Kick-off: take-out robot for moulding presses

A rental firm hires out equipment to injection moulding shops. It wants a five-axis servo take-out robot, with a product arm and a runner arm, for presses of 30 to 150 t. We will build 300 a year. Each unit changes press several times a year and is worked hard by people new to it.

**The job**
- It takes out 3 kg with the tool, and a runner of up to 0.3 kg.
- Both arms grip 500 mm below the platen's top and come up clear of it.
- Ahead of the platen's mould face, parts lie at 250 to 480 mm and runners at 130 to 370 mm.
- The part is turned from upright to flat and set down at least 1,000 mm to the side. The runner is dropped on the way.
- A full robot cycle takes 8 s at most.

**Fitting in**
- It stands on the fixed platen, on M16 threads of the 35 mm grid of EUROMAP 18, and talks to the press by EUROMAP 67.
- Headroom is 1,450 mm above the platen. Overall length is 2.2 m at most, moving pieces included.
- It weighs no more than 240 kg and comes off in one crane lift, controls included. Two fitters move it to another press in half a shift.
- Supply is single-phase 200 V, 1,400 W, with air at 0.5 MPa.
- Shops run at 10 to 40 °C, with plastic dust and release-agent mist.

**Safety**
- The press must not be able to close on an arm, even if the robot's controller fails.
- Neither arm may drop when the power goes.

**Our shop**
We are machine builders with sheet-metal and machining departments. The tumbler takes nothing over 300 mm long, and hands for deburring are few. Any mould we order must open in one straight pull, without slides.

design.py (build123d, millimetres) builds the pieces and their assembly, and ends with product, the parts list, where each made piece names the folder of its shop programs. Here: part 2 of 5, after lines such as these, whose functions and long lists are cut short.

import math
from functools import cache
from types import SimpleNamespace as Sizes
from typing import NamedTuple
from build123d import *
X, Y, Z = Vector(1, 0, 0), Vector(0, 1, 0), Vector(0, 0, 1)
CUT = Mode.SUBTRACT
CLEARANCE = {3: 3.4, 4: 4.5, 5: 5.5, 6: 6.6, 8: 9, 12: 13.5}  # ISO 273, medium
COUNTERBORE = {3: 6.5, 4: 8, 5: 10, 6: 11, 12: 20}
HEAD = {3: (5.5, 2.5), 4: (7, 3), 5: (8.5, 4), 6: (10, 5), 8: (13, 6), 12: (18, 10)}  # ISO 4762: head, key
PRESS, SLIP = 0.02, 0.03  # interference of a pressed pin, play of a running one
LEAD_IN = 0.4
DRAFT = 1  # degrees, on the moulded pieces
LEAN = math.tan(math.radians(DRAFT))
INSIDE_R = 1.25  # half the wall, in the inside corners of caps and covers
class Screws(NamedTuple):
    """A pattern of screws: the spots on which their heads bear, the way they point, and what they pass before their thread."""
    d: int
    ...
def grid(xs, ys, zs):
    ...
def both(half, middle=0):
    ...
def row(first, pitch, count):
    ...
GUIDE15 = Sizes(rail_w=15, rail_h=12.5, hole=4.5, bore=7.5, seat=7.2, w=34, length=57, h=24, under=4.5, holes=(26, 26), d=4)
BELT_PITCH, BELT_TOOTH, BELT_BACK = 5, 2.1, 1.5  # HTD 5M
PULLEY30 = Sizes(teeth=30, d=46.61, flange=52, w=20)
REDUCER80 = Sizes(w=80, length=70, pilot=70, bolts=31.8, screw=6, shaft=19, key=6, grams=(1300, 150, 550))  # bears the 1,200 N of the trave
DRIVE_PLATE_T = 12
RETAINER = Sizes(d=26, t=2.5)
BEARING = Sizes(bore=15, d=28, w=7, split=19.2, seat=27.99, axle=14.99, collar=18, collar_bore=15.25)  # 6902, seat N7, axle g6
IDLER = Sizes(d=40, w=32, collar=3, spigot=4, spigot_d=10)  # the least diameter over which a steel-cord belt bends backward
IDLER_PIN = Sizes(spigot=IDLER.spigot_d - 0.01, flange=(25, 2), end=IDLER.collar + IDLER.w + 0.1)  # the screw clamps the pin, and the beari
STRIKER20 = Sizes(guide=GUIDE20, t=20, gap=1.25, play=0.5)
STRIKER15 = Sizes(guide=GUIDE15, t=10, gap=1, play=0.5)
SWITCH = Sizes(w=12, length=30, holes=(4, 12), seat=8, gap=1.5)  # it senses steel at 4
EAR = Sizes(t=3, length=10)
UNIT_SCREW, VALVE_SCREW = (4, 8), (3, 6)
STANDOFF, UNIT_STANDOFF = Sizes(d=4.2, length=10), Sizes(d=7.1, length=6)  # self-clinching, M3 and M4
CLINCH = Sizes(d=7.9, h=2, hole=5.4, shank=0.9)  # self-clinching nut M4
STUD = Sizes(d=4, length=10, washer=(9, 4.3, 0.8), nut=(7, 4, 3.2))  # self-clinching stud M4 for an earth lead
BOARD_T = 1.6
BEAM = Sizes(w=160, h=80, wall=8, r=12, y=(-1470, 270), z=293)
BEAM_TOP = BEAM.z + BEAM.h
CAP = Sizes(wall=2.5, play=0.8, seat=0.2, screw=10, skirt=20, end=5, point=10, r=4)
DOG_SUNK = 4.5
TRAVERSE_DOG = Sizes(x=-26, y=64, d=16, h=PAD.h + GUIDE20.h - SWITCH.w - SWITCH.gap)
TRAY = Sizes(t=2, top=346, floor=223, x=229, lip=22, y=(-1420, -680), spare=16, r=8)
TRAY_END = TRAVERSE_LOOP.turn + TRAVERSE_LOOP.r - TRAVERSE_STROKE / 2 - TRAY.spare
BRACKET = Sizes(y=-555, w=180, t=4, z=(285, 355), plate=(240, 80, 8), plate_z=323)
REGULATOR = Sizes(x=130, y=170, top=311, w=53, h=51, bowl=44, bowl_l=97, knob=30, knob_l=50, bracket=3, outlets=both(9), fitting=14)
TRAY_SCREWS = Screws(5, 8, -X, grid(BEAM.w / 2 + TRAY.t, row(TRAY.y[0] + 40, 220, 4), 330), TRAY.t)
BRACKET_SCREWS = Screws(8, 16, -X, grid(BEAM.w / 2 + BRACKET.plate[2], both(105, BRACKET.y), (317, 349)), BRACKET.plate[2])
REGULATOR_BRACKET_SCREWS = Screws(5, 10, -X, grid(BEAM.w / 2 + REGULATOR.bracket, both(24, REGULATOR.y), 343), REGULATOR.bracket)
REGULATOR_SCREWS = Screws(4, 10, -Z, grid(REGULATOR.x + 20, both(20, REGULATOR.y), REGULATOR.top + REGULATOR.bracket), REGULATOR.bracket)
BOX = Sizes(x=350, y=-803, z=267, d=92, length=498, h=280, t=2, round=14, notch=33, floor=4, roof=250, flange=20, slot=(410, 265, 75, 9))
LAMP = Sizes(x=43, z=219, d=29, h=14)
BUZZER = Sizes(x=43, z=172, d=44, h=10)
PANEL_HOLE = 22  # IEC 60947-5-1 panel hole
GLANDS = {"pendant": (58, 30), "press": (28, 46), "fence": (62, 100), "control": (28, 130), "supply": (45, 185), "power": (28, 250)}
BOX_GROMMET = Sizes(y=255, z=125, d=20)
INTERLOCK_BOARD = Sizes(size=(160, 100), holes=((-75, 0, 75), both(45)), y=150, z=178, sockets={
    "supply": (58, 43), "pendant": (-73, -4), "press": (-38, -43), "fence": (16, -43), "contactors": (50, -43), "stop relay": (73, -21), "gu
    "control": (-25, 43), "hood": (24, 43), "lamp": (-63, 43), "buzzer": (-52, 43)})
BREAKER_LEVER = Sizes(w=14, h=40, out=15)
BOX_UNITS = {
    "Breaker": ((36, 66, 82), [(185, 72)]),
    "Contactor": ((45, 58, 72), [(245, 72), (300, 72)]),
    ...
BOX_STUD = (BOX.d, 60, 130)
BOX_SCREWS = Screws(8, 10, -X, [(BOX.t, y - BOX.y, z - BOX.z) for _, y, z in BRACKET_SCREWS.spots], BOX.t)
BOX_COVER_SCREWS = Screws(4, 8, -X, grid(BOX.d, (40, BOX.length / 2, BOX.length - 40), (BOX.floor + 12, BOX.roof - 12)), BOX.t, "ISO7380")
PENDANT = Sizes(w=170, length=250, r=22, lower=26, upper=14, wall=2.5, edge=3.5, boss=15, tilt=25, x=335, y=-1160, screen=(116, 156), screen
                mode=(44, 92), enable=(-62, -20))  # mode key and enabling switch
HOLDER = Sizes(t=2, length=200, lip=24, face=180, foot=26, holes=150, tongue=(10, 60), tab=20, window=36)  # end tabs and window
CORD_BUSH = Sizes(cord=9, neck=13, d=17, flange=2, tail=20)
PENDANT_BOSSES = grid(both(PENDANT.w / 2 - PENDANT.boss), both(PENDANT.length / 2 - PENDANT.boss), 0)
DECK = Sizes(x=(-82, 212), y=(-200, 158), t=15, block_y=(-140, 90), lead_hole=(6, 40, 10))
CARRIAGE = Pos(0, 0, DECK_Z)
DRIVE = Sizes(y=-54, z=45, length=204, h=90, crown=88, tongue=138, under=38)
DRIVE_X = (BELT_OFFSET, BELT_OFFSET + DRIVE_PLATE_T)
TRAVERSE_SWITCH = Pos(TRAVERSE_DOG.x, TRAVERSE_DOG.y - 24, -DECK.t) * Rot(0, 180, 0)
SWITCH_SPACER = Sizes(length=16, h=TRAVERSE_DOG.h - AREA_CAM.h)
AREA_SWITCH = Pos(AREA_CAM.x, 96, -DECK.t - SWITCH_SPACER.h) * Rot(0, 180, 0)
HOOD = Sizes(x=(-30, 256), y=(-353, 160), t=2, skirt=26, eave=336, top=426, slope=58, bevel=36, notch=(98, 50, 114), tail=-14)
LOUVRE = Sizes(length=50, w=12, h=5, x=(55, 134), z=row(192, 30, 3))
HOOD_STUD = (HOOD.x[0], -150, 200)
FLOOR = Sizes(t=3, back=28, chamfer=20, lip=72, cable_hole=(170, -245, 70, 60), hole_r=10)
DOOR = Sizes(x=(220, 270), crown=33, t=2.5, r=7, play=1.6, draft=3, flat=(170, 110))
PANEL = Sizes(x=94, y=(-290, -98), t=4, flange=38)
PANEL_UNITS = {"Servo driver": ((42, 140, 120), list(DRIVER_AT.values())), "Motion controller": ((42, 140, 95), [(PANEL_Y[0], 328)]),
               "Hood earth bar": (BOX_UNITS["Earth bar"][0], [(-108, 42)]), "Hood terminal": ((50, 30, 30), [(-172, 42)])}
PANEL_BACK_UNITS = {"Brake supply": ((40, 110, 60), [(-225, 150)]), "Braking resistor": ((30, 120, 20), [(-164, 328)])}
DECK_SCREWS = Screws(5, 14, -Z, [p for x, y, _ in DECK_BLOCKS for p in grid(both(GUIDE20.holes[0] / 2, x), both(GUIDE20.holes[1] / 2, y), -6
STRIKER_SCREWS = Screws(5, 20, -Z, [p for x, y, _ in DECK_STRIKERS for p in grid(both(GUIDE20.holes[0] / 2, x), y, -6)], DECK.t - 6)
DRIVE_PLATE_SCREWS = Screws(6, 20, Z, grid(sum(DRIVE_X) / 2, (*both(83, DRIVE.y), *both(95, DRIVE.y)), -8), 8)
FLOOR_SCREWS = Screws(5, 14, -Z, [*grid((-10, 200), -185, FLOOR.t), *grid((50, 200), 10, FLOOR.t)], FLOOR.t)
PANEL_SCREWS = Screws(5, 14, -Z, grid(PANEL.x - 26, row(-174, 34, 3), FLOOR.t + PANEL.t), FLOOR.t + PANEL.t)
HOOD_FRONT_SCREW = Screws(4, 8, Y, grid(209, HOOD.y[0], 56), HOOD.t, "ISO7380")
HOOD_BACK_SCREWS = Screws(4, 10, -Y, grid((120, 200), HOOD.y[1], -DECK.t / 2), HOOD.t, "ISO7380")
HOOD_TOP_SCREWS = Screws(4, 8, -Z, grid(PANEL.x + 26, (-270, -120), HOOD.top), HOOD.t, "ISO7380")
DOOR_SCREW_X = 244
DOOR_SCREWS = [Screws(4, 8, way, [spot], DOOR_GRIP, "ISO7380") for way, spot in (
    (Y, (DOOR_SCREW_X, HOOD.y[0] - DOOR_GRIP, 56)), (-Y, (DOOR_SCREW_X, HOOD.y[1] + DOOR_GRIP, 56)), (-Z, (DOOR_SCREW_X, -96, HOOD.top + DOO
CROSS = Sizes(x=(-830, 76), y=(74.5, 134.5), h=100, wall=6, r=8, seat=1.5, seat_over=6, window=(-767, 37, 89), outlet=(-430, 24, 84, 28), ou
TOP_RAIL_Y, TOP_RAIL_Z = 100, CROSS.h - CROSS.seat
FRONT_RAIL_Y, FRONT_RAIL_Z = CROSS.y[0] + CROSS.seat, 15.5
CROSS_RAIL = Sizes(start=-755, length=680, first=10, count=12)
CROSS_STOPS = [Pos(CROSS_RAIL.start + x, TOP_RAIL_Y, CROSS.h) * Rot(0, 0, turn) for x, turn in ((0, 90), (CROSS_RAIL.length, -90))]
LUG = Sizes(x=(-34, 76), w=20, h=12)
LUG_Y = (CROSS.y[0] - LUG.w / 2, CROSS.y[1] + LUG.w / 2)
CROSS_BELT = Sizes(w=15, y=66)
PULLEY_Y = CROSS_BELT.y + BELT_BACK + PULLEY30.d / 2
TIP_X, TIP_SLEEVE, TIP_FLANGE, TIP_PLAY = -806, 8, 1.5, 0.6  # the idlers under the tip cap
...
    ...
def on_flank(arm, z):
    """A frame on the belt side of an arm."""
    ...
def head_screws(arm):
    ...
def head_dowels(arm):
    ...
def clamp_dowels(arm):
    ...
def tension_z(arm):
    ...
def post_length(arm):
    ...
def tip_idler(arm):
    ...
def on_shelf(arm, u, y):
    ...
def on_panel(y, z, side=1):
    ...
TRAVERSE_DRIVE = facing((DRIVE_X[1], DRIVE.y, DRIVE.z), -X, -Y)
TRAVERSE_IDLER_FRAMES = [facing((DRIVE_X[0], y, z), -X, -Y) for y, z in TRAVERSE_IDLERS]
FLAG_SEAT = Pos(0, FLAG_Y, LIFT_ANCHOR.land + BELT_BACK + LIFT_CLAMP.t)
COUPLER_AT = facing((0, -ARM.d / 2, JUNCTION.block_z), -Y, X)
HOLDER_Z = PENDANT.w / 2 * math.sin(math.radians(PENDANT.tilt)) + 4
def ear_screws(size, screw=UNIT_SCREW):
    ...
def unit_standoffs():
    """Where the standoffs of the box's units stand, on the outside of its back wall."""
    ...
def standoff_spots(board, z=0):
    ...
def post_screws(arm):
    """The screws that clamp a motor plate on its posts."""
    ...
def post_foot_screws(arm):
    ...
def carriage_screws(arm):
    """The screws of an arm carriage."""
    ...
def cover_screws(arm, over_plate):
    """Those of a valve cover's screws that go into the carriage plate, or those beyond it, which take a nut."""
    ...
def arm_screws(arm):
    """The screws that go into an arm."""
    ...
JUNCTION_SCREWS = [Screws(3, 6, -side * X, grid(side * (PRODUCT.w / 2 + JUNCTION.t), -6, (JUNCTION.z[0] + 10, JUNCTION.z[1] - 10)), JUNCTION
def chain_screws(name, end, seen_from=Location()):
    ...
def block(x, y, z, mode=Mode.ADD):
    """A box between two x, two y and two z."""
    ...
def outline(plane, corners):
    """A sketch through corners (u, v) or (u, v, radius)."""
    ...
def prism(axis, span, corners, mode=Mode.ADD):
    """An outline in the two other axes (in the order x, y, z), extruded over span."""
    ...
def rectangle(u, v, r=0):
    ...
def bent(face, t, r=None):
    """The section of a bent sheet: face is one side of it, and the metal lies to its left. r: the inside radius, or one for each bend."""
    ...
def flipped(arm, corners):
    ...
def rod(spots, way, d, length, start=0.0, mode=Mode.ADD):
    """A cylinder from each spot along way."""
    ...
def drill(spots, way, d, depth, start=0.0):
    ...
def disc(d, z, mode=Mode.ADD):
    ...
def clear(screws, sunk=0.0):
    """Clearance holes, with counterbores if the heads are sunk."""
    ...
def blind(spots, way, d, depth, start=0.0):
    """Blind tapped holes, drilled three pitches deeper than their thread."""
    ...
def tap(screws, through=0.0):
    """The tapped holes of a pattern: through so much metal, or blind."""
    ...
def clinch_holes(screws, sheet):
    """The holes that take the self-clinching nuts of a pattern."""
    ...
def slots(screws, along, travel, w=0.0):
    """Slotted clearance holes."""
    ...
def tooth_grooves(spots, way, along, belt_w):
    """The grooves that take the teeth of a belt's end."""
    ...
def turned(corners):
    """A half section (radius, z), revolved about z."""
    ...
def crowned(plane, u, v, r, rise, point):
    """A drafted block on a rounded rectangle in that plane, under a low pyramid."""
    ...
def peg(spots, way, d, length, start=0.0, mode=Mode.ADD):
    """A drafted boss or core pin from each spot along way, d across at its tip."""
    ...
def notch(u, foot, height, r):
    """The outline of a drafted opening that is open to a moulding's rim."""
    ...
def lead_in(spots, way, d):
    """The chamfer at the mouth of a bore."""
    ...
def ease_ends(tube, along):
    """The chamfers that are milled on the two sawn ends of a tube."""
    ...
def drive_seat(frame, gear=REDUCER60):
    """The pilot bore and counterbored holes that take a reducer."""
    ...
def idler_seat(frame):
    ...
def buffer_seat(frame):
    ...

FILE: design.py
def make_chain_tray():
    wall, rim, (step, back) = BEAM.w / 2, TRAY.floor + TRAY.lip, TRAY.y
    with BuildPart() as tray:
        prism("y", (TRAY_END, back), bent([(wall, TRAY.top), (wall, TRAY.floor), (TRAY.x, TRAY.floor), (TRAY.x, rim)], TRAY.t))
        prism("x", (wall, TRAY.x), [(back, TRAY.floor), (back, TRAY.top), (step, TRAY.top), (step, rim, TRAY.r), (TRAY_END, rim, TRAY.r), (TRAY_END, TRAY.floor)], Mode.INTERSECT)
        clear(TRAY_SCREWS)
        clear(chain_screws("Traverse chain", 0))
    return tray.part


def make_bracket_plate(hole):
    length, h, t = BRACKET.plate
    with BuildPart() as plate:
        prism("x", (0, t), rectangle(both(length / 2), both(h / 2), 5))
        drill([(0, y - BRACKET.y, z - BRACKET.plate_z) for _, y, z in BRACKET_SCREWS.spots], X, hole, t)
    return plate.part


def make_beam_plate():
    return make_bracket_plate(CLEARANCE[BRACKET_SCREWS.d])


def make_box_plate():
    return make_bracket_plate(BOX_SCREWS.d)


def make_box_channel():
    (left, right), (low, high) = both(BRACKET.w / 2), BRACKET.z
    with BuildPart() as channel:
        prism("x", (0, BOX.x - BEAM.w / 2 - 2 * BRACKET.plate[2]), bent([(left, high - low), (left, 0), (right, 0), (right, high - low)], BRACKET.t, 5))
    return channel.part


def make_regulator_bracket():
    wall = BEAM.w / 2
    with BuildPart() as bracket:
        prism("y", both(33, REGULATOR.y), bent([(wall, BEAM_TOP - 16), (wall, REGULATOR.top), (REGULATOR.x + 29, REGULATOR.top)], REGULATOR.bracket))
        drill([(REGULATOR.x, REGULATOR.y, REGULATOR.top)], Z, REGULATOR.knob + 4, REGULATOR.bracket)
        clear(REGULATOR_BRACKET_SCREWS)
        clear(REGULATOR_SCREWS)
    return bracket.part


# ================================================================ control box and pendant
INTERLOCK_BOARD_AT = facing((0, INTERLOCK_BOARD.y, INTERLOCK_BOARD.z), X, Y)


def make_box_body():
    front, top = BOX.d - BOX.t, BOX.h - BOX.t
    slot_y, slot_z, slot_l, slot_h = BOX.slot
    with BuildPart() as body:
        prism("z", (0, top), bent([(front, BOX.length), (0, BOX.length), (0, 0), (front, 0)], BOX.t))
        prism("y", (0, BOX.length), [(BOX.notch, BOX.h), (BOX.notch, BOX.roof, 3), (BOX.d, BOX.roof), (BOX.d, BOX.h)], CUT)
        prism("x", (0, BOX.t), rectangle(both(slot_l / 2, slot_y - 16), both(slot_h / 2, slot_z), 4), CUT)
        drill([(LAMP.x, 0, LAMP.z), (BUZZER.x, 0, BUZZER.z)], Y, PANEL_HOLE + 0.5, BOX.t)
        clear(BOX_SCREWS)
        drill([(INTERLOCK_BOARD_AT * Pos(p)).position for p in standoff_spots(INTERLOCK_BOARD)], X, STANDOFF.d, BOX.t)
        drill(unit_standoffs(), X, UNIT_STANDOFF.d, BOX.t)
        drill([(0, BOX_GROMMET.y, BOX_GROMMET.z)], X, BOX_GROMMET.d, BOX.t)
    return body.part


def box_shelf(z, way):
    """The floor (way = 1) or the roof (-1) of the box, with the flange that takes the cover's screws."""
    front, inside = BOX.d - BOX.t, (BOX.t, BOX.length - BOX.t)
    prism("y", inside, bent([(BOX.t, z), (front, z), (front, z + way * BOX.flange)], way * BOX.t))
    for y, turn in zip(inside, (1, -1)):
        prism("z", both(BOX.flange, z), [(BOX.t, y), (BOX.t + 3, y), (BOX.t, y + 3 * turn)], CUT)
    clinch_holes(BOX_COVER_SCREWS, BOX.t)


def make_box_floor():
    with BuildPart() as floor:
        box_shelf(BOX.floor, 1)
        drill([(x, y, BOX.floor) for x, y in GLANDS.values()], Z, 16.4, BOX.t)
    return floor.part


def make_box_roof():
    with BuildPart() as roof:
        box_shelf(BOX.roof, -1)
    return roof.part


def make_box_cover():
    y, z = BOX_UNITS["Breaker"][1][0]
    with BuildPart() as cover:
        prism("y", (0, BOX.length), bent([(BOX.d, 0), (BOX.d, BOX.h), (0, BOX.h)], BOX.t, BOX.round - BOX.t))
        prism("x", (BOX.d - BOX.t, BOX.d), rectangle(both(BREAKER_LEVER.w / 2 + 1.5, y), both(BREAKER_LEVER.h / 2 + 1.5, z), 1), CUT)
        clear(BOX_COVER_SCREWS)
        drill([BOX_STUD], -X, STUD.d, BOX.t)
    return cover.part


def make_pendant_body(way, wall=0.0):
    """The front (Z) or the back (-Z) of the pendant as a solid; with wall, the room inside it."""
    rim = rectangle(both(PENDANT.w / 2 - wall), both(PENDANT.length / 2 - wall), PENDANT.r - wall)
    with BuildPart() as body:
        extrude(outline(Plane((0, 0, PENDANT.lower), X, way), rim), (PENDANT.upper if way == Z else PENDANT.lower) - wall, dir=way, taper=DRAFT)
        fillet(body.edges().group_by(Axis((0, 0, 0), way))[-1], PENDANT.edge - wall)
    return body.part


def make_cord_opening():
    """The opening for the cord's bush as a solid; each shell has one half of it."""
    with BuildPart() as opening:
        rod([(PENDANT.cord_x, PENDANT.length / 2, PENDANT.lower)], -Y, CORD_BUSH.neck, 4 * PENDANT.wall, -2 * PENDANT.wall)
    return opening.part


def pendant_shell(way):
    add(make_pendant_body(way))
    add(make_pendant_body(way, PENDANT.wall), mode=CUT)
    add(make_cord_opening(), mode=CUT)


def make_pendant_back():
    with BuildPart() as shell:
        pendant_shell(-Z)
        peg(PENDANT_BOSSES, Z, 11, PENDANT.lower)
        peg(PENDANT_BOSSES, Z, 7, PENDANT.lower - PENDANT_SCREWS.grip, mode=CUT)
        drill(PENDANT_BOSSES, Z, 3.3, PENDANT.lower)
        drill([(*PENDANT.enable, 0)], Z, PANEL_HOLE + 0.5, PENDANT.lower)
    return shell.part


def make_pendant_front():
    top = PENDANT.lower + PENDANT.upper
    (w, length), (x, y) = PENDANT.screen, PENDANT.screen_at
    with BuildPart() as shell:
        pendant_shell(Z)
        peg(PENDANT_BOSSES, -Z, 6, PENDANT.upper, -top)
        peg(PENDANT_BOSSES, Z, 2.1, PENDANT.upper - PENDANT.wall, PENDANT.lower, CUT)
        prism("z", (PENDANT.lower, top), rectangle(both(w / 2, x), both(length / 2, y), 2), CUT)
        drill([(*PENDANT.stop, PENDANT.lower), (*PENDANT.mode, PENDANT.lower)], Z, PANEL_HOLE + 0.5, PENDANT.upper)
        block(both(8, -62), both(1.5, 62), (PENDANT.lower, top), CUT)  # for the keypad's tail
    return shell.part


def make_pendant_holder():
    """A desk that stands on the bend under its lip and on its back leg, whose foot is screwed to the machine. A tab at each end keeps the pendant on it."""
    lip, end = PENDANT.w / 2 + HOLDER.t + 0.5, PENDANT.length / 2 + 0.5
    tilt = math.radians(PENDANT.tilt)
    back = lip - HOLDER.face
    down, behind = Vector(math.sin(tilt), 0, -math.cos(tilt)), Vector(-math.cos(tilt), 0, -math.sin(tilt))
    heel = X * back + down * (HOLDER_Z - back * math.sin(tilt) - HOLDER.t)
    toe = heel + behind * HOLDER.foot
    with BuildPart() as holder:
        prism("y", both(HOLDER.length / 2), bent([(lip, HOLDER.lip), (lip, 0), (back, 0), (heel.X, heel.Z), (toe.X, toe.Z)], HOLDER.t))
        prism("x", HOLDER.tongue, bent([(-end, HOLDER.tab), (-end, 0), (end, 0), (end, HOLDER.tab)], -HOLDER.t))
        drill([(*PENDANT.enable, 0)], -Z, HOLDER.window, HOLDER.t)
        drill([toe - behind * 10 + Y * y for y in both(HOLDER.holes / 2)], down, CLEARANCE[6], HOLDER.t + 1, -0.5)
    return holder.part


# ================================================================ traverse carriage and hood
def make_deck():
    x, y, d = DECK.lead_hole
    with BuildPart() as deck:
        prism("z", (-DECK.t, 0), rectangle(DECK.x, DECK.y, 6))
        prism("z", (-DECK.t, 0), rectangle((-27, DRIVE_X[1] + 3), both(DRIVE.tongue / 2 + 6, DRIVE.y), 6), CUT)
        drill([(x, y, 0)], -Z, d, DECK.t)
        for screws in (DECK_SCREWS, STRIKER_SCREWS, DRIVE_PLATE_SCREWS, *map(post_foot_screws, ARMS)):
            clear(screws, DECK.t - screws.grip)
        for screws in (LUG_SCREWS, FLOOR_SCREWS, PANEL_SCREWS, CABLE_GUARD_SCREWS):
            tap(screws, DECK.t)
        for screws in (HOOD_BACK_SCREWS, moved(SWITCH_SCREWS, TRAVERSE_SWITCH), moved(AREA_SWITCH_SCREWS, AREA_SWITCH)):
            tap(screws)
    return deck.part


def make_striker(size, screws):
    """It straddles a rail that runs along y and stands on z = 0."""
    guide = size.guide
    half, inside, top = guide.w / 2, guide.rail_w / 2 + size.play, guide.rail_h + size.play
    with BuildPart() as striker:
        prism("y", both(size.t / 2), [(-half, guide.under, 2), (-inside, guide.under), (-inside, top, 1), (inside, top, 1), (inside, guide.under), (half, guide.under, 2), (half, guide.h), (-half, guide.h)])
        tap(screws._replace(spots=grid(both(guide.holes[0] / 2), 0, guide.h + screws.grip)))
    return striker.part


def make_traverse_striker():
    return make_striker(STRIKER20, STRIKER_SCREWS)


def make_reach_striker():
    return make_striker(STRIKER15, carriage_screws(RUNNER).striker)


def make_switch_spacer():
    with BuildPart() as spacer:
        block(both(SWITCH.w / 2), (0, SWITCH_SPACER.length), (-SWITCH_SPACER.h, 0))
        clear(AREA_SWITCH_SCREWS)
    return spacer.part


def make_drive_plate():
    (a, b), (c, d) = both(DRIVE.length / 2, DRIVE.y), both(DRIVE.tongue / 2, DRIVE.y)
    with BuildPart() as plate:
        prism("x", DRIVE_X, [(a, 0), (c, 0, 5.5), (c, -DRIVE.under, 8), (d, -DRIVE.under, 8), (d, 0, 5.5), (b, 0), (b, 25, 5), (DRIVE.y + DRIVE.crown / 2, DRIVE.h, 8), (DRIVE.y - DRIVE.crown / 2, DRIVE.h, 8), (a, 25, 5)])
        drive_seat(TRAVERSE_DRIVE, REDUCER80)
        for frame in TRAVERSE_IDLER_FRAMES:
            idler_seat(frame)
        tap(DRIVE_PLATE_SCREWS)
    return plate.part


def make_hood_floor():
    front = HOOD.y[0] + HOOD.t
    x, y, w, length = FLOOR.cable_hole
    with BuildPart() as floor:
        prism("x", (HOOD.x[0] + 4, HOOD.x[1]), bent([(front, FLOOR.lip), (front, HOOD.skirt), (front + FLOOR.chamfer, 0), (FLOOR.back, 0)], FLOOR.t))
        block((DECK.x[1], HOOD.x[1]), (FLOOR.back, DECK.y[1] - 1), (0, FLOOR.t))  # closes the hood beside the deck
        prism("z", (0, FLOOR.t), [(HOOD.x[0], DRIVE.y - DRIVE.length / 2 - 5), (DRIVE_X[1] + 5, DRIVE.y - DRIVE.length / 2 - 5, 4), (DRIVE_X[1] + 5, FLOOR.back), (HOOD.x[0], FLOOR.back)], CUT)
        prism("z", (0, FLOOR.t), rectangle(both(w / 2, x), both(length / 2, y), FLOOR.hole_r), CUT)
        block((DOOR_SCREW_X - 14, HOOD.x[1]), both(10, front), (FLOOR.lip - 26, FLOOR.lip), CUT)
        clear(FLOOR_SCREWS)
        clear(chain_screws("Traverse chain", 1, CARRIAGE))
        clear(PANEL_SCREWS)
        clinch_holes(HOOD_FRONT_SCREW, FLOOR.t)
    return floor.part


def make_driver_panel():
    top, back = HOOD.top - HOOD.t - PANEL.t, PANEL.x + PANEL.t
    with BuildPart() as panel:
        prism("y", PANEL.y, bent([(PANEL.x - PANEL.flange, FLOOR.t), (back, FLOOR.t), (back, top), (back + PANEL.flange, top)], PANEL.t))
        clear(PANEL_SCREWS)
        tap(HOOD_TOP_SCREWS, PANEL.t)
        for side, units in ((1, PANEL_UNITS), (-1, PANEL_BACK_UNITS)):
            for size, places in units.values():
                for place in places:
                    tap(moved(ear_screws(size), on_panel(*place, side)), PANEL.t)
    return panel.part


def hood_profile(grow=0.0):
    """The hood seen along x, from the front eave over the top to the back eave."""
    rise = HOOD.top - HOOD.eave
    angle = math.atan2(rise, HOOD.slope)
    eave, ridge = HOOD.eave + grow * math.tan((math.pi / 2 - angle) / 2), grow * math.tan(angle / 2)
    return [(HOOD.y[0] - grow, eave), (HOOD.y[0] + HOOD.slope - ridge, HOOD.top + grow), (HOOD.y[1] - HOOD.slope + ridge, HOOD.top + grow), (HOOD.y[1] + grow, eave)]


def make_louvre(drop):
    """The solid under a louvre's top (drop = 0) or its underside; it opens toward -y and stands on z = 0."""
    (left, right), (mouth, root) = both(LOUVRE.length / 2), both(LOUVRE.w / 2)
    with BuildPart() as hump:
        prism("x", (left, right), [(mouth, -HOOD.t), (mouth, LOUVRE.h), (root, 0), (root, -HOOD.t)])
        prism("y", (mouth, root), [(left, -HOOD.t), (left, 0), (left + LOUVRE.h, LOUVRE.h), (right - LOUVRE.h, LOUVRE.h), (right, 0), (right, -HOOD.t)], Mode.INTERSECT)
    return Pos(0, 0, -drop) * hump.part


def make_hood():
    left, bevel_top = HOOD.x[0], HOOD.x[0] + HOOD.bevel
    rise = HOOD.top - HOOD.eave
    slope = math.hypot(HOOD.slope, rise)
    knee = slope * (rise - HOOD.bevel) / rise
    louvres = [facing((x, y, z), way, across) for y, way, across in ((HOOD.y[0], -Y, X), (HOOD.y[1], Y, -X)) for x in LOUVRE.x for z in LOUVRE.z]
    with BuildPart() as hood:
        prism("x", HOOD.x, bent([(HOOD.y[0], HOOD.skirt + 2), *hood_profile(), (HOOD.y[1], HOOD.tail)], -HOOD.t))
        for y, way in zip(HOOD.y, (1, -1)):  # the corner that the side wall's bevel closes
            up = Vector(0, way * HOOD.slope, rise).normalized()
            corner = outline(Plane((0, y, HOOD.eave), X, X.cross(up)), [(left, knee), (bevel_top, slope - 6), (bevel_top, slope + 4), (left, slope + 4)])
            extrude(corner, 2 * HOOD.t, both=True, mode=CUT)
        block((left, bevel_top), HOOD.y, (HOOD.top - 4, HOOD.top), CUT)
        block((left, HOOD.notch[0]), both(5, HOOD.y[1]), (HOOD.tail, HOOD.notch[2]), CUT)
        block((DECK.x[1], HOOD.x[1]), both(5, HOOD.y[1]), (HOOD.tail, 3), CUT)
        add([frame * make_louvre(0) for frame in louvres])
        add([frame * make_louvre(HOOD.t) for frame in louvres], mode=CUT)
        for screws in (HOOD_FRONT_SCREW, HOOD_BACK_SCREWS, HOOD_TOP_SCREWS):
            clear(screws)
        for screws in DOOR_SCREWS:
            clinch_holes(screws, HOOD.t)  # their nuts stand outside, as the door's spacers
    return hood.part

def make_hood_side():
    left, knee, reach = HOOD.x[0], HOOD.top - HOOD.bevel, HOOD.bevel - 1.8
    front_eave, front_ridge, _, back_eave = hood_profile(-HOOD.t)
    lean = HOOD.slope / (HOOD.top - HOOD.eave)
    inset = lambda z: (z - front_eave[1]) * lean
    with BuildPart() as wall:
        prism("y", (front_eave[0], back_eave[0]), bent([(left, 0), (left, knee), (left + reach, knee + reach)], -HOOD.t))
        for y, way in ((front_eave[0], 1), (back_eave[0], -1)):
            prism("x", both(HOOD.bevel + 5, left), [(y, front_eave[1] - 1), (y + way * inset(knee + 2), knee - 2), (y + way * inset(knee + 2), HOOD.top), (y, HOOD.top)], CUT)
            flap = Plane((left, 0, knee), Y, Y.cross(Vector(1, 0, 1)))
            corner = outline(flap, [(y, 2), (y + way * inset(knee + 2), 2), (y + way * inset(knee + reach + 0.5), reach * math.sqrt(2)), (y, reach * math.sqrt(2))])
            extrude(corner, 2 * HOOD.t, both=True, mode=CUT)
        prism("x", (left, left + HOOD.t), [(HOOD.notch[1], 0), (HOOD.notch[1], HOOD.notch[2], 5), (HOOD.y[1], HOOD.notch[2]), (HOOD.y[1], 0)], CUT)
        prism("x", (left, left + HOOD.t), [(front_eave[0], 0), (front_eave[0], HOOD.skirt), (front_eave[0] + FLOOR.chamfer, 0)], CUT)
        drill([HOOD_STUD], X, STUD.d, HOOD.t)
    return wall.part


def make_door_body(wall=0.0):
    """The hood door as a solid: a drafted rim under a crown of four facets. With wall, the room inside it."""
    slope = math.tan(math.radians(DOOR.draft))
    start, tip = DOOR.x[0] - 4 * wall, DOOR.x[1] + DOOR.crown - wall
    middle = (sum(HOOD.y) / 2, HOOD.top / 2)

    def rim(x):
        grow = DOOR.t + DOOR.play - wall + (HOOD.x[1] - x) * slope
        corners = [(HOOD.y[0] + FLOOR.chamfer - grow / 2, -grow), (HOOD.y[0] - grow, HOOD.skirt - grow / 3), *hood_profile(grow), (HOOD.y[1] + grow, -grow)]
        return outline(Plane.YZ.offset(x), [(*c, DOOR.r - wall) for c in corners])

    with BuildPart() as body:
        loft([rim(start), rim(tip)], ruled=True)
        spread = (DOOR.x[1] + DOOR.crown - start - wall) / DOOR.crown
        base = [both(f / 2 + (full / 2 + DOOR.t - f / 2) * spread, m) for f, full, m in zip(DOOR.flat, (HOOD.y[1] - HOOD.y[0], HOOD.top), middle)]
        flat = [both(f / 2, m) for f, m in zip(DOOR.flat, middle)]
        loft([outline(Plane.YZ.offset(start), rectangle(*base)), outline(Plane.YZ.offset(tip), rectangle(*flat))], ruled=True, mode=Mode.INTERSECT)
    return body.part


def make_hood_door():
    with BuildPart() as door:
        add(make_door_body())
        add(make_door_body(DOOR.t), mode=CUT)
        for screws in DOOR_SCREWS:
            clear(screws)
    return door.part


# ================================================================ crosswise beam
def make_crosswise_beam():
    (front, back), wall = CROSS.y, CROSS.wall
    seat = GUIDE15.rail_w / 2 + 0.1
    seats = (CROSS_RAIL.start - CROSS.seat_over, CROSS_RAIL.start + CROSS_RAIL.length + CROSS.seat_over)
    x, z, w, h = CROSS.outlet
    with BuildPart() as beam:
        prism("x", CROSS.x, rectangle(CROSS.y, (0, CROSS.h), CROSS.r))
        prism("x", CROSS.x, rectangle((front + wall, back - wall), (wall, CROSS.h - wall), CROSS.r - wall), CUT)
        ease_ends(beam, Axis.X)
        prism("z", (TOP_RAIL_Z, CROSS.h), rectangle(seats, both(seat, TOP_RAIL_Y), 5.5), CUT)
        prism("y", (front, FRONT_RAIL_Y), rectangle(seats, both(seat, FRONT_RAIL_Z), 5.5), CUT)
        prism("y", (front, front + wall), [(CROSS.x[0], CROSS.window[1]), (*CROSS.window[:2], 6), (*CROSS.window[::2], 6), (CROSS.x[0], CROSS.window[2])], CUT)
        prism("y", (back - wall, back), rectangle(both(w / 2, x), both(h / 2, z), CROSS.outlet_r), CUT)
        drill([(TIP_X, PULLEY_Y, 0)], Z, TIP_JOURNAL.hole, wall)
        drill([(TIP_X, PULLEY_Y, CROSS.h)], -Z, BEARING.bore + SLIP, wall)
        for screws in (TOP_RAIL_SCREWS, FRONT_RAIL_SCREWS, TIP_CAP_SCREWS, CROSS_TRAY_SCREWS, CROSS_DOG_SCREWS, *(moved(END_STOP_SCREWS, frame) for frame in CROSS_STOPS)):
            tap(screws, wall)
    return beam.part


def make_beam_lug():
    with BuildPart() as lug:
        block(LUG.x, both(LUG.w / 2), (0, LUG.h))
        drill([(x, 0, 0) for x, y, _ in LUG_SCREWS.spots if y == LUG_Y[0]], Z, CLEARANCE[LUG_SCREWS.d], LUG.h)
    return lug.part


def make_tip_cap_body(wall=0.0):
    """The cap as a solid; with wall, the room inside it."""
    tip, rim = TIP_CAP.x
    grow = CAP.play + CAP.wall - wall + (rim - CROSS.x[0] - CAP.screw) * LEAN
    with BuildPart() as body:
        crowned(Plane((rim, 0, 0), Z, -X), (CAP.play - CAP.seat - grow, CROSS.h + grow), (TIP_CAP.y + wall, CROSS.y[1] + grow), CAP.r + CAP.wall - wall, rim - tip - wall, TIP_CAP.point)
        if wall:
            fillet(body.edges().filter_by_position(Axis.X, *both(INSIDE_R, tip + wall)), INSIDE_R)
    return body.part


def make_tip_cap():
    with BuildPart() as cap:
        add(make_tip_cap_body())
        add(make_tip_cap_body(CAP.wall), mode=CUT)
        clear(TIP_CAP_SCREWS)
    return cap.part


def make_crosswise_tray():
    with BuildPart() as tray:
        prism("z", (-CROSS_TRAY.t, 0), rectangle(CROSS_TRAY.x, CROSS_TRAY.y, 6))
        clear(CROSS_TRAY_SCREWS)
        for arm in ARMS:
            clear(chain_screws(f"{arm.name} reach chain", 0, CARRIAGE))
    return tray.part


def make_motor_plate():
    with BuildPart() as plate:
        prism("z", (0, DRIVE_PLATE_T), rectangle(both(MOTOR_PLATE.w / 2), both(MOTOR_PLATE.length / 2), 4))
        drive_seat(Location())
        slots(Screws(6, 0, Z, grid(both(MOTOR_PLATE.posts[0] / 2), both(MOTOR_PLATE.posts[1] / 2), 0), DRIVE_PLATE_T), X, MOTOR_PLATE.slot, MOTOR_PLATE.slot_w)
        tap(JACK_SCREWS, (MOTOR_PLATE.w - MOTOR_PLATE.posts[0] - MOTOR_PLATE.slot) / 2)
    return plate.part


def make_cable_guard():
    (foot, wall, edge), h = CABLE_GUARD.y, CABLE_GUARD.h
    with BuildPart() as guard:
        prism("x", CABLE_GUARD.x, bent([(foot, 0), (wall, 0), (wall, h), (edge, h)], CABLE_GUARD.t))
        clear(CABLE_GUARD_SCREWS)
    return guard.part


def make_post(arm):
    """It is screwed to the deck from below; its spigot guides the motor plate in its slot."""
    r, length, (spigot, rise), edge = MOTOR_PLATE.post_d / 2, post_length(arm), MOTOR_PLATE.spigot, LEAD_IN
    with BuildPart() as post:
        turned([(0, 0), (r - edge, 0), (r, edge), (r, length), (spigot / 2, length), (spigot / 2, length + rise - edge), (spigot / 2 - edge, length + rise), (0, length + rise)])
        for screws in (post_screws(arm), post_foot_screws(arm)):
            tap(screws._replace(spots=[(0, 0, screws.spots[0][2])]))
    return post.part


def make_sleeve(d, bore, length, sunk=0.0):
    with BuildPart() as sleeve:
        disc(d, (0, length))
        chamfer(sleeve.edges().filter_by(GeomType.CIRCLE), 0.3)
        disc(bore, (0, length), CUT)
        if sunk:
            disc(COUNTERBORE[4], (length - sunk, length), CUT)
    return sleeve.part


def make_long_post():
    return make_post(PRODUCT)


def make_short_post():
    return make_post(RUNNER)


def make_tip_spacer():
    return make_sleeve(BEARING.collar, BEARING.collar_bore, PULLEY30.w - 2 * BEARING.w)


def make_tip_ring():
    return make_sleeve(BEARING.collar, BEARING.collar_bore, TIP_SLEEVE)


def make_tip_pin():
    """It slides in from above and stands on its shoulder; the tip cap keeps it down."""
    r, foot, edge, top = BEARING.axle / 2, TIP_JOURNAL.pin / 2, LEAD_IN, CROSS.h + CAP.play
    with BuildPart() as pin:
        turned([(0, 0), (foot - edge, 0), (foot, edge), (foot, CROSS.wall), (r - edge, CROSS.wall), (r, CROSS.wall + edge), (r, top - edge), (r - edge, top), (0, top)])
    return pin.part


def make_tip_collar():
    return make_sleeve(BEARING.collar, BEARING.collar_bore, TIP_SLEEVE - TIP_PLAY)


def make_tip_sleeve():
    return make_sleeve(BEARING.collar, BEARING.collar_bore, tip_idler(RUNNER).position.Z - CROSS.wall)


def make_traverse_dog():
    return make_sleeve(TRAVERSE_DOG.d, CLEARANCE[4], TRAVERSE_DOG.h, DOG_SUNK)


def make_reach_dog():
    return make_sleeve(CROSS_DOG.d, CLEARANCE[4], CROSS_DOG.h, DOG_SUNK)


def bearing_seats(w):
    """The inner outline of a roller that has a 6902 bearing pressed into each end."""
    seat, web = BEARING.seat / 2, BEARING.d / 2 - 1.5
    return [(seat + LEAD_IN, w), (seat, w - LEAD_IN), (seat, w - BEARING.w), (web, w - BEARING.w), (web, BEARING.w), (seat, BEARING.w), (seat, LEAD_IN), (seat + LEAD_IN, 0)]


def make_idler():
    r = IDLER.d / 2
    with BuildPart() as roller:
        turned([(r - LEAD_IN, 0), (r, LEAD_IN), (r, IDLER.w - LEAD_IN), (r - LEAD_IN, IDLER.w), *bearing_seats(IDLER.w)])
    return roller.part


def make_idler_pin():
    r, collar, spigot, end = BEARING.axle / 2, BEARING.collar / 2, IDLER_PIN.spigot / 2, IDLER_PIN.end
    bore, flange, step = CLEARANCE[6] / 2, IDLER_PIN.flange[0] / 2, IDLER_PIN.flange[1]
    with BuildPart() as pin:
        turned([(bore, -IDLER.spigot), (spigot - LEAD_IN, -IDLER.spigot), (spigot, LEAD_IN - IDLER.spigot), (spigot, 0), (flange, 0), (flange, step), (collar, step), (collar, IDLER.collar),
                (r, IDLER.collar), (r, end - LEAD_IN), (r - LEAD_IN, end), (bore, end)])
    return pin.part


def make_idler_spacer():
    return make_sleeve(BEARING.collar, BEARING.collar_bore, IDLER.w - 2 * BEARING.w)


def make_pulley_retainer():
    return make_sleeve(RETAINER.d, CLEARANCE[5], RETAINER.t)


# ================================================================ arm carriages
def make_carriage_plate(arm):
    foot, hip, outer, elbow = arm.plate
    neck, shoulder = PLATE.shoulder
    screws = carriage_screws(arm)
    with BuildPart() as plate:
        prism("y", PLATE_Y, flipped(arm, [(PLATE.inner, PLATE.bottom, 3), (foot, PLATE.bottom, 3), (foot, hip, 8), (outer, elbow, 8), (outer, PLATE.top, 3),
                                          (neck, PLATE.top, 3), (neck, shoulder, 6), (PLATE.inner, shoulder, 3)]))
        drive_seat(lift_drive(arm))
        for frame in lift_idlers(arm):
            idler_seat(frame)
        for frame in lift_buffers(arm):
            buffer_seat(frame)
        for pattern in (screws.lift_blocks, screws.top_plate):
            clear(pattern, DRIVE_PLATE_T - pattern.grip)
        clear(screws.front_block, DRIVE_PLATE_T + SHIM.t - screws.front_block.grip)
        clear(screws.belt_clamp, BELT_CLAMP.sunk)
        drill([(x, PLATE_Y[0], z) for x, _, z in clamp_dowels(arm)], Y, BELT_CLAMP.dowel[0] - PRESS, DRIVE_PLATE_T)
        for pattern in (screws.shelf, screws.guard, cover_screws(arm, True), moved(SWITCH_SCREWS, lift_switch(arm))):
            tap(pattern)
    return plate.part


def make_top_plate(arm):
    screws = carriage_screws(arm)
    with BuildPart() as plate:
        prism("z", TOP_PLATE_Z, rectangle(out(arm, PLATE.inner, TOP_PLATE.outer), (PLATE_Y[1], TOP_PLATE.back), 3))
        for pattern in (screws.top_blocks, screws.striker, screws.stay):
            clear(pattern, TOP_PLATE.t - pattern.grip)
        tap(screws.top_plate)
        tap(moved(SWITCH_SCREWS, reach_switch(arm)), TOP_PLATE.t)
        buffer_seat(reach_buffer(arm))
    return plate.part


def make_shelf_stay():
    screws = carriage_screws(RUNNER)
    with BuildPart() as stay:
        prism("x", both(STAY.t / 2), rectangle(STAY.y, (TOP_PLATE_Z[1], PLATE.top), 2))
        prism("x", both(STAY.t / 2), rectangle((STAY.y[0] + 14, STAY.y[1] - 14), (TOP_PLATE_Z[1] + 22, PLATE.top - 22), 8), CUT)
        for pattern in (screws.stay, screws.shelf_stay):
            tap(moved(pattern, Pos(-STAY.u, 0, 0)))
    return stay.part


def make_block_shim():
    with BuildPart() as shim:
        prism("y", (0, SHIM.t), rectangle(both(SHIM.length / 2), both(GUIDE15.w / 2), 2))
        drill(grid(both(GUIDE15.holes[0] / 2), 0, both(GUIDE15.holes[1] / 2)), Y, CLEARANCE[4], SHIM.t)
    return shim.part


def clamp_holes(d, depth):
    """The four screws and two dowels of a belt clamp pass above and below its belt."""
    along, across = BELT_CLAMP.screws
    drill(grid(both(along), 0, both(across)), Y, d, depth)
    drill(grid(0, 0, both(across)), Y, BELT_CLAMP.dowel[0] + SLIP, depth)


def make_belt_pad():
    """The jaw seats on its two lands, metal to metal; the belt's back lies in the channel between them."""
    floor = CROSS_BELT.y - PLATE_Y[1]
    with BuildPart() as pad:
        prism("y", (0, floor + BELT_BACK), rectangle(both(BELT_CLAMP.w / 2), both(BELT_CLAMP.h / 2), 2))
        block(both(BELT_CLAMP.w / 2), (floor, floor + BELT_BACK), both(BELT_CLAMP.channel / 2), CUT)
        clamp_holes(CLEARANCE[4], floor + BELT_BACK)
    return pad.part


def make_belt_jaw():
    """Its grooves take six teeth of each end of a crosswise belt."""
    with BuildPart() as jaw:
        prism("y", (0, BELT_CLAMP.t), rectangle(both(BELT_CLAMP.w / 2), both(BELT_CLAMP.h / 2), 2))
        tooth_grooves(grid(row((1 - BELT_CLAMP.teeth) * BELT_PITCH / 2, BELT_PITCH, BELT_CLAMP.teeth), 0, 0), Y, Z, CROSS_BELT.w)
        clamp_holes(4, BELT_CLAMP.t)
    return jaw.part


def arm_board_at(arm):
    return Pos(arm.side * ARM_BOARD.u, ARM_BOARD.y, PLATE.top)


def make_shelf(arm):
    inner, outer = arm.cover[:2]
    tab, (near, far) = arm.chain_u + arm.chain.h / 2, (LIFT_CHAIN_Y - arm.chain.w, LIFT_CHAIN_Y)
    root, edge, neck = tab - 2 * SHELF.t, SHELF.chain_u + BIG_CHAIN.pitch + 2, PLATE.shoulder[0]
    ledge = [] if outer >= edge else [(outer, CROSS_CHAIN_Y - BIG_CHAIN.w / 2 - 3, 3), (edge, CROSS_CHAIN_Y - BIG_CHAIN.w / 2 - 3, 3)]
    screws = carriage_screws(arm)
    with BuildPart() as shelf:
        prism("z", (PLATE.top, SHELF_Z), flipped(arm, [(root, near), (root, PLATE_Y[0], 3), (outer, PLATE_Y[0], 3), *ledge, (edge, COVER.y[1], 3), *([(outer, COVER.y[1])] if ledge else []),
                                                       ((inner + outer) / 2, COVER.y[1] + COVER.point, 6), (inner, COVER.y[1], 3), (inner, COVER.y[0], 3), (neck, COVER.y[0], 3), (neck, PLATE_Y[0], 3), (tab - SHELF.tongue, PLATE_Y[0], 3), (tab - SHELF.tongue, near, 3)]))
        prism("y", (near, far), flipped(arm, bent([(root - 1, PLATE.top), (tab + SHELF.t, PLATE.top), (tab + SHELF.t, SHELF.tab)], SHELF.t)))
        prism("z", (PLATE.top, SHELF_Z), rectangle(both(SHELF.hole[0] / 2, arm.side * arm.motor_u), both(SHELF.hole[1] / 2, CROSS_CHAIN_Y), SHELF.hole_r), CUT)
        drill([(arm.side * SHELF.lead_hole[0], SHELF.lead_hole[1], PLATE.top)], Z, SHELF.lead_hole[2], SHELF.t)
        for pattern in (screws.shelf, screws.shelf_stay, screws.cover, chain_screws(f"{arm.name} reach chain", 1, carriage_at(arm)), chain_screws(f"{arm.name} lift chain", 0, carriage_at(arm))):
            clear(pattern)
        for spot in cover_screws(arm, False).spots:
            drill([spot], -Z, CLINCH.hole, screws.cover.grip)
        for size, place in (SHELF_UNITS[name] for name in SHELF_LOAD[arm.name]):
            tap(moved(ear_screws(size, VALVE_SCREW), on_shelf(arm, *place)), SHELF.t)
        drill([(arm_board_at(arm) * Pos(p)).position for p in standoff_spots(ARM_BOARD)], Z, STANDOFF.d, SHELF.t)
    return shelf.part


def make_belt_guard(arm):
    """The tapered cover in front of the lift pulley, with a flange on its upright and on its slanted edge."""
    inner, bottom, foot, _, elbow = arm.guard
    outer, top, t = arm.plate[2] - GUARD.t, PLATE.top - 0.5, GUARD.t
    screws = carriage_screws(arm)
    with BuildPart() as guard:
        prism("y", (GUARD.y, GUARD.y + t), flipped(arm, [(inner, bottom, 3), (foot, bottom), (outer, elbow), (outer, top), (inner, top, 3)]))
        for a, b, depth in (((outer, elbow), (outer, top), PLATE_Y[1]), ((foot, bottom), (outer, elbow), PLATE_Y[0] - 1)):
            a, b = (Vector(arm.side * u, GUARD.y, z) for u, z in (a, b))
            along = (b - a).normalized()
            outward = Y.cross(along) * arm.side
            plane = Plane(a + along * 2, outward, outward.cross(Y))
            extrude(outline(plane, bent([(-1, 0), (2 * t, 0), (2 * t, depth - GUARD.y)], t)), (b - a).length - 4, dir=along)
        clear(screws.guard)
    return guard.part


def make_cover_body(arm, wall=0.0, spare=0.0):
    """A valve cover as a solid: a pointed roof, and a back that is creased down its middle. With wall, the room inside it; with spare, that room so much smaller at its walls and roof."""
    inner, outer, top, point = arm.cover
    (left, right), front, back = sorted(out(arm, inner + wall, outer - wall)), COVER.y[0] + wall, COVER.y[1] - wall
    middle, nose, facet = (left + right) / 2, back + COVER.point, COVER.y[1] - 0.6 * (wall + spare)
    eave, r = top - wall - spare, COVER.r + COVER.wall - wall - spare
    plan = [(left + spare, front + spare, r), (right - spare, front + spare, r), (right - spare, back - spare, r), (middle, nose - spare, r), (left + spare, back - spare, r)]
    with BuildPart() as body:
        extrude(outline(Plane.XY.offset(SHELF_Z), plan), eave + point - SHELF_Z, taper=DRAFT)
        prism("y", (front - 1, nose), [(left - 1, SHELF_Z), (left - 1, eave), (middle, eave + point), (right + 1, eave), (right + 1, SHELF_Z)], Mode.INTERSECT)
        prism("x", (left - 1, right + 1), [(front - 1, SHELF_Z), (front - 1, eave), ((front + back) / 2, eave + point), (facet - 6, eave),
                                           (facet + COVER.point, eave - COVER.bevel), (facet + COVER.point, SHELF_Z)], Mode.INTERSECT)
    return body.part


def make_cover_room(arm):
    """The room inside a valve cover, with all its corners rounded."""
    with BuildPart() as room:
        add(make_cover_body(arm, COVER.wall, INSIDE_R))
        offset(amount=INSIDE_R, kind=Kind.ARC)
    return room.part


def make_front_window(arm):
    """The opening for the tubes in a valve cover's front, as a solid."""
    with BuildPart() as window:
        prism("y", both(2 * COVER.wall, COVER.y[0]), notch(out(arm, COVER.window[0], arm.window_u), SHELF_Z, COVER.window[1], 8))
    return window.part


def make_chain_window(arm):
    """The opening for the reach chain in a valve cover's outer side, as a solid."""
    with BuildPart() as window:
        prism("x", both(2 * COVER.wall, arm.side * arm.cover[1]), notch(both(BIG_CHAIN.w / 2 + 1.5, CROSS_CHAIN_Y), SHELF_Z, BIG_CHAIN.h + 3, 2))
    return window.part


def make_valve_cover(arm):
    front = COVER.y[0]
    screws = carriage_screws(arm)
    with BuildPart() as cover:
        add(make_cover_body(arm))
        add(make_cover_room(arm), mode=CUT)
        for x, y, _ in screws.cover.spots:
            prism("z", (SHELF_Z, SHELF_Z + EAR.t), [(x - 6, front + 2), (x - 6, y - 6, 4), (x + 6, y - 6, 4), (x + 6, front + 2)])
        clear(screws.cover)
        add(make_front_window(arm), mode=CUT)
        add(make_chain_window(arm), mode=CUT)
    return cover.part


# ================================================================ arms, wrist and gripper
def arm_section(arm):
    """The extrusion's outline and its hollow; the thick wall takes the rail's screws."""
    return rectangle(both(arm.w / 2), both(ARM.d / 2), ARM.r), rectangle(both(arm.w / 2 - ARM.wall), (ARM.wall - ARM.d / 2, ARM.d / 2 - ARM.back), ARM.r)


def upper_slot(arm):
    return SEAT_Z + arm.chain_end - arm.top - CABLE_SLOT.below_chain


def slot_width(arm):
    return min(arm.w - 2 * ARM.wall, CABLE_SLOT.widest)


def make_arm(arm):
    outside, hollow = arm_section(arm)
    screws = arm_screws(arm)
    head, anchor, tensioner = (on_flank(arm, z) for z in (*arm.anchors, tension_z(arm)))
    with BuildPart() as tube:
        prism("z", (-arm.length, 0), outside)
        prism("z", (-arm.length, 0), hollow, CUT)
        ease_ends(tube, Axis.Z)
        for z in (upper_slot(arm), CABLE_SLOT.lower):
            prism("y", (-ARM.d / 2, ARM.wall - ARM.d / 2 + ARM.r), rectangle(both(slot_width(arm) / 2), both(CABLE_SLOT.length / 2, z), CABLE_SLOT.r), CUT)
        tap(screws.rail, ARM.back)
        for pattern in (screws.bracket, moved(head_screws(arm), head), moved(LIFT_ANCHOR_SCREWS, anchor), moved(LIFT_BLOCK_SCREWS, tensioner)):
            tap(pattern, ARM.wall + 1)
        for frame, spots, (d, _) in ((head, head_dowels(arm), LIFT_HEAD.dowel), (tensioner, TENSIONER_DOWELS, TENSIONER_DOWEL)):
            drill([(frame * Pos(x, y, 0)).position for x, y, _ in spots], -arm.side * X, d - PRESS, ARM.wall + 1.5)
        if arm is PRODUCT:
            prism("x", (arm.w / 2 - ARM.wall, arm.w / 2), rectangle(both(CABLE_SLOT.flank_w / 2, CABLE_SLOT.flank_y), both(CABLE_SLOT.length / 2, CABLE_SLOT.flank), CABLE_SLOT.r), CUT)
            for pattern, wall in zip(CHEEK_SCREWS, (ARM.wall, ARM.back)):
                tap(moved(pattern, Pos(WRIST.x, 0, WRIST.z)), wall)
            drill([Vector(spot) + (WRIST.x, 0, WRIST.z) for spot in CHEEK_DOWELS], Y, CHEEK_DOWEL[0] - PRESS, CHEEK_DOWEL[1])
            for pattern in (*JUNCTION_SCREWS, moved(ear_screws(JUNCTION.block), COUPLER_AT)):
                tap(pattern, ARM.wall)
        else:
            tap(moved(GRIPPER_SCREWS, arm_at(arm).inverse() * GRIPPER_AT), ARM.wall + 1)
    return tube.part


def make_lift_anchor():
    half = LIFT_ANCHOR.length / 2
    with BuildPart() as anchor:
        prism("z", (0, LIFT_ANCHOR.land), rectangle(both(half), LIFT_ANCHOR.y, 2))
        tooth_grooves(grid(LIFT_ANCHOR.grooves, LIFT_BELT_Y, LIFT_ANCHOR.land), -Z, Y, LIFT_BELT_W)
        slots(LIFT_ANCHOR_SCREWS, X, LIFT_ANCHOR.slot)
        tap(LIFT_CLAMP_SCREWS, LIFT_ANCHOR.land)
        for way in (1, -1):
            blind([(-way * half, LIFT_BELT_Y, LIFT_TENSION_Z)], way * X, 4, 13)
    return anchor.part


def make_lift_head(arm):
    half, (front, back), (tail, edge), (heel, depth) = LIFT_ANCHOR.length / 2, LIFT_HEAD.y, LIFT_HEAD.tail, LIFT_HEAD.heel
    with BuildPart() as head:
        prism("z", (-depth, LIFT_ANCHOR.land), flipped(arm, [(-half, front, 2), (tail, front, 2), (tail, edge, 2), (half, edge, 5.5), (half, back, 2), (-half, back, 2)]))
        block(out(arm, -half, tail), (front, heel), (-depth, 0), CUT)
        tooth_grooves(grid(LIFT_ANCHOR.grooves, LIFT_BELT_Y, LIFT_ANCHOR.land), -Z, Y, LIFT_BELT_W)
        clear(head_screws(arm))
        drill(head_dowels(arm), Z, LIFT_HEAD.dowel[0] + SLIP, LIFT_HEAD.dowel[1])
        tap(LIFT_CLAMP_SCREWS, LIFT_ANCHOR.land + depth)
    return head.part


def make_lift_clamp():
    with BuildPart() as clamp:
        prism("z", (LIFT_ANCHOR.land + BELT_BACK, LIFT_ANCHOR.land + BELT_BACK + LIFT_CLAMP.t), rectangle(both(LIFT_CLAMP.length / 2), both(LIFT_CLAMP.w / 2, LIFT_BELT_Y), 2))
        clear(LIFT_CLAMP_SCREWS)
        tap(moved(FLAG_SCREWS, FLAG_SEAT), LIFT_CLAMP.t)
    return clamp.part


def make_lift_flag():
    """It covers the arm-up switch over the top 50 of the stroke."""
    with BuildPart() as flag:
        block(FLAG.span, both(FLAG.w / 2), (0, FLAG.w))
        clear(FLAG_SCREWS)
    return flag.part


def make_lift_tensioner():
    with BuildPart() as stop:
        prism("z", (0, LIFT_ANCHOR.land), rectangle(both(LIFT_ANCHOR.block / 2), (LIFT_ANCHOR.y[0], LIFT_BELT_Y + 7), 2))
        clear(LIFT_BLOCK_SCREWS)
        drill(TENSIONER_DOWELS, Z, TENSIONER_DOWEL[0] + SLIP, ARM.wall + LIFT_ANCHOR.land)
        drill([(-LIFT_ANCHOR.block / 2, LIFT_BELT_Y, LIFT_TENSION_Z)], X, CLEARANCE[4], LIFT_ANCHOR.block)
    return stop.part


def make_chain_bracket(arm):
    end, face = SEAT_Z + arm.chain_end - arm.top, -ARM.d / 2
    leg = -arm.chain.h / 2 - CHAIN_BRACKET.t
    with BuildPart() as bracket:
        prism("z", (end - CHAIN_BRACKET.under, end + arm.chain_guide), flipped(arm, bent([(arm.w / 2, face), (leg, face), (leg, LIFT_CHAIN_Y - arm.chain.w)], CHAIN_BRACKET.t)))
        clear(arm_screws(arm).bracket)
        clear(chain_screws(f"{arm.name} lift chain", 1, arm_at(arm)))
    return bracket.part


def make_junction_cover():
    (left, right), (front, back) = both(PRODUCT.w / 2 + JUNCTION.t), JUNCTION.y
    with BuildPart() as cover:
        prism("z", JUNCTION.z, bent([(left, back), (left, front), (right, front), (right, back)], JUNCTION.t, 2))
        for screws in JUNCTION_SCREWS:
            clear(screws)
    return cover.part


def make_cheek(side):
    inside, back, nose = WRIST.gap / 2, PRODUCT.w / 2 - WRIST.x, WRIST.nose
    with BuildPart() as cheek:
        prism("y", (side * ARM.d / 2, side * (inside + WRIST.cheek)), [(-nose, -nose, nose - 1), (nose + 2, -nose, 8), (back, WRIST.waist, 20), (back, WRIST.top, 3), (-nose, WRIST.top, 3)])
        block((-nose, back), (side * ARM.d / 2, side * inside), (-nose, WRIST_FOOT), CUT)
        prism("y", (0, side * (inside + WRIST.cheek)), rectangle((1, back - 9), (WRIST.waist - 5, WRIST.eye_z - 22), 6), CUT)
        drill([(0, 0, 0), (WRIST.crank, 0, WRIST.eye_z)], side * Y, WRIST.pin, inside + WRIST.cheek)
        lead_in(grid(0, side * (inside + WRIST.cheek), 0) + grid(WRIST.crank, side * (inside + WRIST.cheek), WRIST.eye_z), -side * Y, WRIST.pin)
        clear(CHEEK_SCREWS[side > 0], 5.5)
        drill([(x, 0, z) for x, _, z in CHEEK_DOWELS], side * Y, CHEEK_DOWEL[0] + SLIP, inside + WRIST.cheek)
        drill([(WRIST_STOP.x, 0, WRIST_STOP.z)], side * Y, WRIST_STOP.pin[0] - PRESS, inside + WRIST.cheek)
    return cheek.part

def make_tool_bracket():
    half, face, nose, foot = WRIST.gap / 2 - 0.2, TOOL_PLATE.x[1], WRIST_STOP.z + 6, -24
    with BuildPart() as bracket:
        prism("y", both(half), [(face, 10, 2), (face, foot, 2), (nose, foot, 3), (nose, WRIST_STOP.seat, 1), (14, WRIST_STOP.seat, 7.5), (8, 10, 9)])
        block((WRIST.crank - WRIST_CYLINDER.eye / 2 - 0.5, nose), both(WRIST_CYLINDER.rod / 2 + 0.2), (foot, 10), CUT)
        drill([(0, -half, 0)], Y, WRIST.bush[0] - PRESS, 2 * half)
        drill([(WRIST.crank, -half, -WRIST.crank)], Y, WRIST.pin - PRESS, 2 * half)
        for side in (1, -1):
            lead_in([(0, side * half, 0)], -side * Y, WRIST.bush[0])
            lead_in([(WRIST.crank, side * half, -WRIST.crank)], -side * Y, WRIST.pin)
        tap(TOOL_PLATE_SCREWS)
        drill([(WRIST_STOP.z, WRIST_STOP.y, WRIST_STOP.seat)], -Z, WRIST_STOP_SCREWS[1].d, WRIST_STOP.seat - foot)
    return bracket.part


def make_tool_plate():
    with BuildPart() as plate:
        prism("x", TOOL_PLATE.x, rectangle(both(TOOL_PLATE.w / 2), both(TOOL_PLATE.h / 2), 4))
        clear(TOOL_PLATE_SCREWS, 4.5)
        drill([(TOOL_PLATE.x[0], 0, WRIST_STOP.z)], X, WRIST_STOP_SCREWS[0].d, TOOL_PLATE.x[1] - TOOL_PLATE.x[0])
        drill(grid(TOOL_PLATE.x[0], both(TOOL_PLATE.holes[0] / 2), both(TOOL_PLATE.holes[1] / 2)), X, 5, TOOL_PLATE.x[1] - TOOL_PLATE.x[0])
    return plate.part


def make_wrist_pin():
    pin, grip = WRIST_PIN, WRIST_PIN_GRIP
    r, head, root, end = (WRIST.pin - SLIP) / 2, pin.head / 2, pin.groove / 2, grip + pin.tip
    with BuildPart() as bolt:
        turned([(0, -pin.head_h), (head - 0.5, -pin.head_h), (head, 0.5 - pin.head_h), (head, 0), (r, 0), (r, grip), (root, grip), (root, grip + pin.groove_w), (r, grip + pin.groove_w),
                (r, end - LEAD_IN), (r - LEAD_IN, end), (0, end)])
    return bolt.part


def make_gripper_body():
    bottom, bridge, top = GRIPPER.body
    with BuildPart() as body:
        prism("z", (bottom, top), rectangle(both(GRIPPER.t / 2), both(GRIPPER.w / 2), 2))
        block(both(GRIPPER.slot / 2), both(GRIPPER.w / 2), (bottom, bridge), CUT)
        disc(12, (bridge, top), CUT)
        drill(grid(-GRIPPER.t / 2, both(GRIPPER.pivot), 0), X, GRIPPER.pin - PRESS, GRIPPER.t)
        drill([(-GRIPPER.t / 2, 0, GRIPPER_PIN_Z)], X, GRIPPER.pin + 0.5, GRIPPER.t)  # lets the cross pin in
        clear(GRIPPER_BODY_SCREWS)
    return body.part


def make_jaw_blank():
    """The jaw before its teeth are cut."""
    (reach, t), boss, fork, (tip, ledge, split) = JAW.lever, JAW.boss, JAW.fork / 2, JAW.hook
    half, face, throat = JAW.t / 2, -JAW.face, JAW.throat - GRIPPER.pivot
    with BuildPart() as jaw:
        prism("x", (-half, half), [(boss, 0), (-boss, 0), (-boss, -14, 4), (face, -18), (face, -ledge, 2), (-tip, -ledge), (-tip, -ledge - 1.5), (face - 1, -JAW.length), (-3, -JAW.length, 2), (boss, -18, 10)])
        block((-half, split), (-tip, boss), (-JAW.length, -JAW.short), CUT)
        block((-half, split), (-tip, face), (-JAW.short, JAW.across[-1]), CUT)
        rod([(-half, 0, 0)], X, 2 * boss, JAW.t)
        prism("x", (half - t, half), [(0, boss), (-reach, boss), (-reach, -boss), (-boss, -boss, 2), (-boss, -9), (0, -9)])
        prism("x", (-half, half), [(-reach, -fork), (throat, -fork, 2), (throat, fork, 2), (-reach, fork)], CUT)
        drill([(-half, 0, 0)], X, GRIPPER.pin + SLIP, JAW.t)
    return jaw.part


def make_jaw():
    """Crossed V grooves leave pointed teeth on its face, which bite whichever way the runner is drawn."""
    face, root = -JAW.face, JAW.groove - JAW.face
    with BuildPart() as jaw:
        add(make_jaw_blank())
        for z in JAW.across:
            prism("x", both(JAW.t / 2), [(root, z), (face, z - JAW.groove), (face, z + JAW.groove)], CUT)
        for x in JAW.along:
            prism("z", (JAW.across[-1], JAW.across[0] + JAW.run_out), [(x, root), (x - JAW.groove, face), (x + JAW.groove, face)], CUT)
    return jaw.part


def make_board(board):
    with BuildPart() as card:
        block(both(board.size[0] / 2), both(board.size[1] / 2), (0, BOARD_T))
        drill(standoff_spots(board), Z, 3.2, BOARD_T)
    return card.part


def make_interlock_board():
    return make_board(INTERLOCK_BOARD)


def make_arm_board():
    return make_board(ARM_BOARD)


# The pieces that come in a product and a runner hand, or in a front and a back one
def make_product_plate():
    return make_carriage_plate(PRODUCT)


def make_runner_plate():
    return make_carriage_plate(RUNNER)


def make_product_top_plate():
    return make_top_plate(PRODUCT)


def make_runner_top_plate():
    return make_top_plate(RUNNER)


def make_product_shelf():
    return make_shelf(PRODUCT)


def make_runner_shelf():
    return make_shelf(RUNNER)


def make_product_guard():
    return make_belt_guard(PRODUCT)


def make_runner_guard():
    return make_belt_guard(RUNNER)


def make_product_cover():
    return make_valve_cover(PRODUCT)


def make_runner_cover():
    return make_valve_cover(RUNNER)


def make_product_arm():
    return make_arm(PRODUCT)


def make_runner_arm():
    return make_arm(RUNNER)


def make_product_lift_head():
    return make_lift_head(PRODUCT)


def make_runner_lift_head():
    return make_lift_head(RUNNER)


def make_product_chain_bracket():
    return make_chain_bracket(PRODUCT)


def make_runner_chain_bracket():
    return make_chain_bracket(RUNNER)


def make_front_cheek():
    return make_cheek(-1)


def make_back_cheek():
    return make_cheek(1)


# ================================================================ bought parts
@cache
def make_screw(kind, d, length):
    with BuildPart() as screw:
        if kind == "ISO4762":
            head, key = HEAD[d]
            turned([(0, -length), (d / 2 - 0.4, -length), (d / 2, 0.4 - length), (d / 2, 0), (head / 2, 0), (head / 2, 0.9 * d), (0.45 * head, d), (0, d)])
            top = d
        elif kind == "ISO4026":
            key, top = d / 2, 0
            turned([(0, -length), (d / 2 - 0.6, -length), (d / 2, 0.6 - length), (d / 2, 0), (0, 0)])
        elif kind == "TAPPING":
            key, top = 0.8 * d, 0.83 * d
            turned([(0, -length), (0.1 * d, -length), (d / 2, 0.8 * d - length), (d / 2, 0), (0.95 * d, 0), (0.95 * d, 0.48 * d), (0.62 * d, top), (0, top)])
        else:
            head, key, top = 1.9 * d, 0.625 * d, 0.55 * d
            turned([(0, -length), (d / 2 - 0.4, -length), (d / 2, 0.4 - length), (d / 2, 0), (head / 2, 0), (head / 2, 0.15 * top), (0.4 * head, 0.6 * top), (0.21 * head, top), (0, top)])
        with BuildSketch(Plane.XY.offset(top)):
            RegularPolygon(key / 2, 6, major_radius=False)
        extrude(amount=-0.55 * (top or d), mode=CUT)
    return screw.part


def make_ring(d, bore, length):
    with BuildPart() as ring:
        disc(d, (0, length))
        disc(bore, (0, length), CUT)
    return ring.part


def make_dowel(d, length):
    with BuildPart() as dowel:
        disc(d, (0, length))
        chamfer(dowel.edges().filter_by(GeomType.CIRCLE), d / 10)
    return dowel.part


def make_nut(across, bore, length):
    with BuildPart() as nut:
        with BuildSketch():
            RegularPolygon(across / 2, 6, major_radius=False)
            Circle(bore / 2, mode=CUT)
        extrude(amount=length)
    return nut.part


def make_clip():
    with BuildPart() as clip:
        disc(12, (0, 0.7))
        disc(6, (0, 0.7), CUT)
        block((0, 6), both(2.6), (0, 0.7), CUT)
    return clip.part


def rail_section(guide, grow=0.0):
    half, top = guide.rail_w / 2 + grow, guide.rail_h
    right = [(half, 0), (half, 0.35 * top), (half - 2, 0.5 * top), (half - 2, 0.62 * top), (half, 0.78 * top), (half, top - 1 + grow), (half - 1, top + grow)]
    return [*right, *((-u, v) for u, v in right[::-1])]
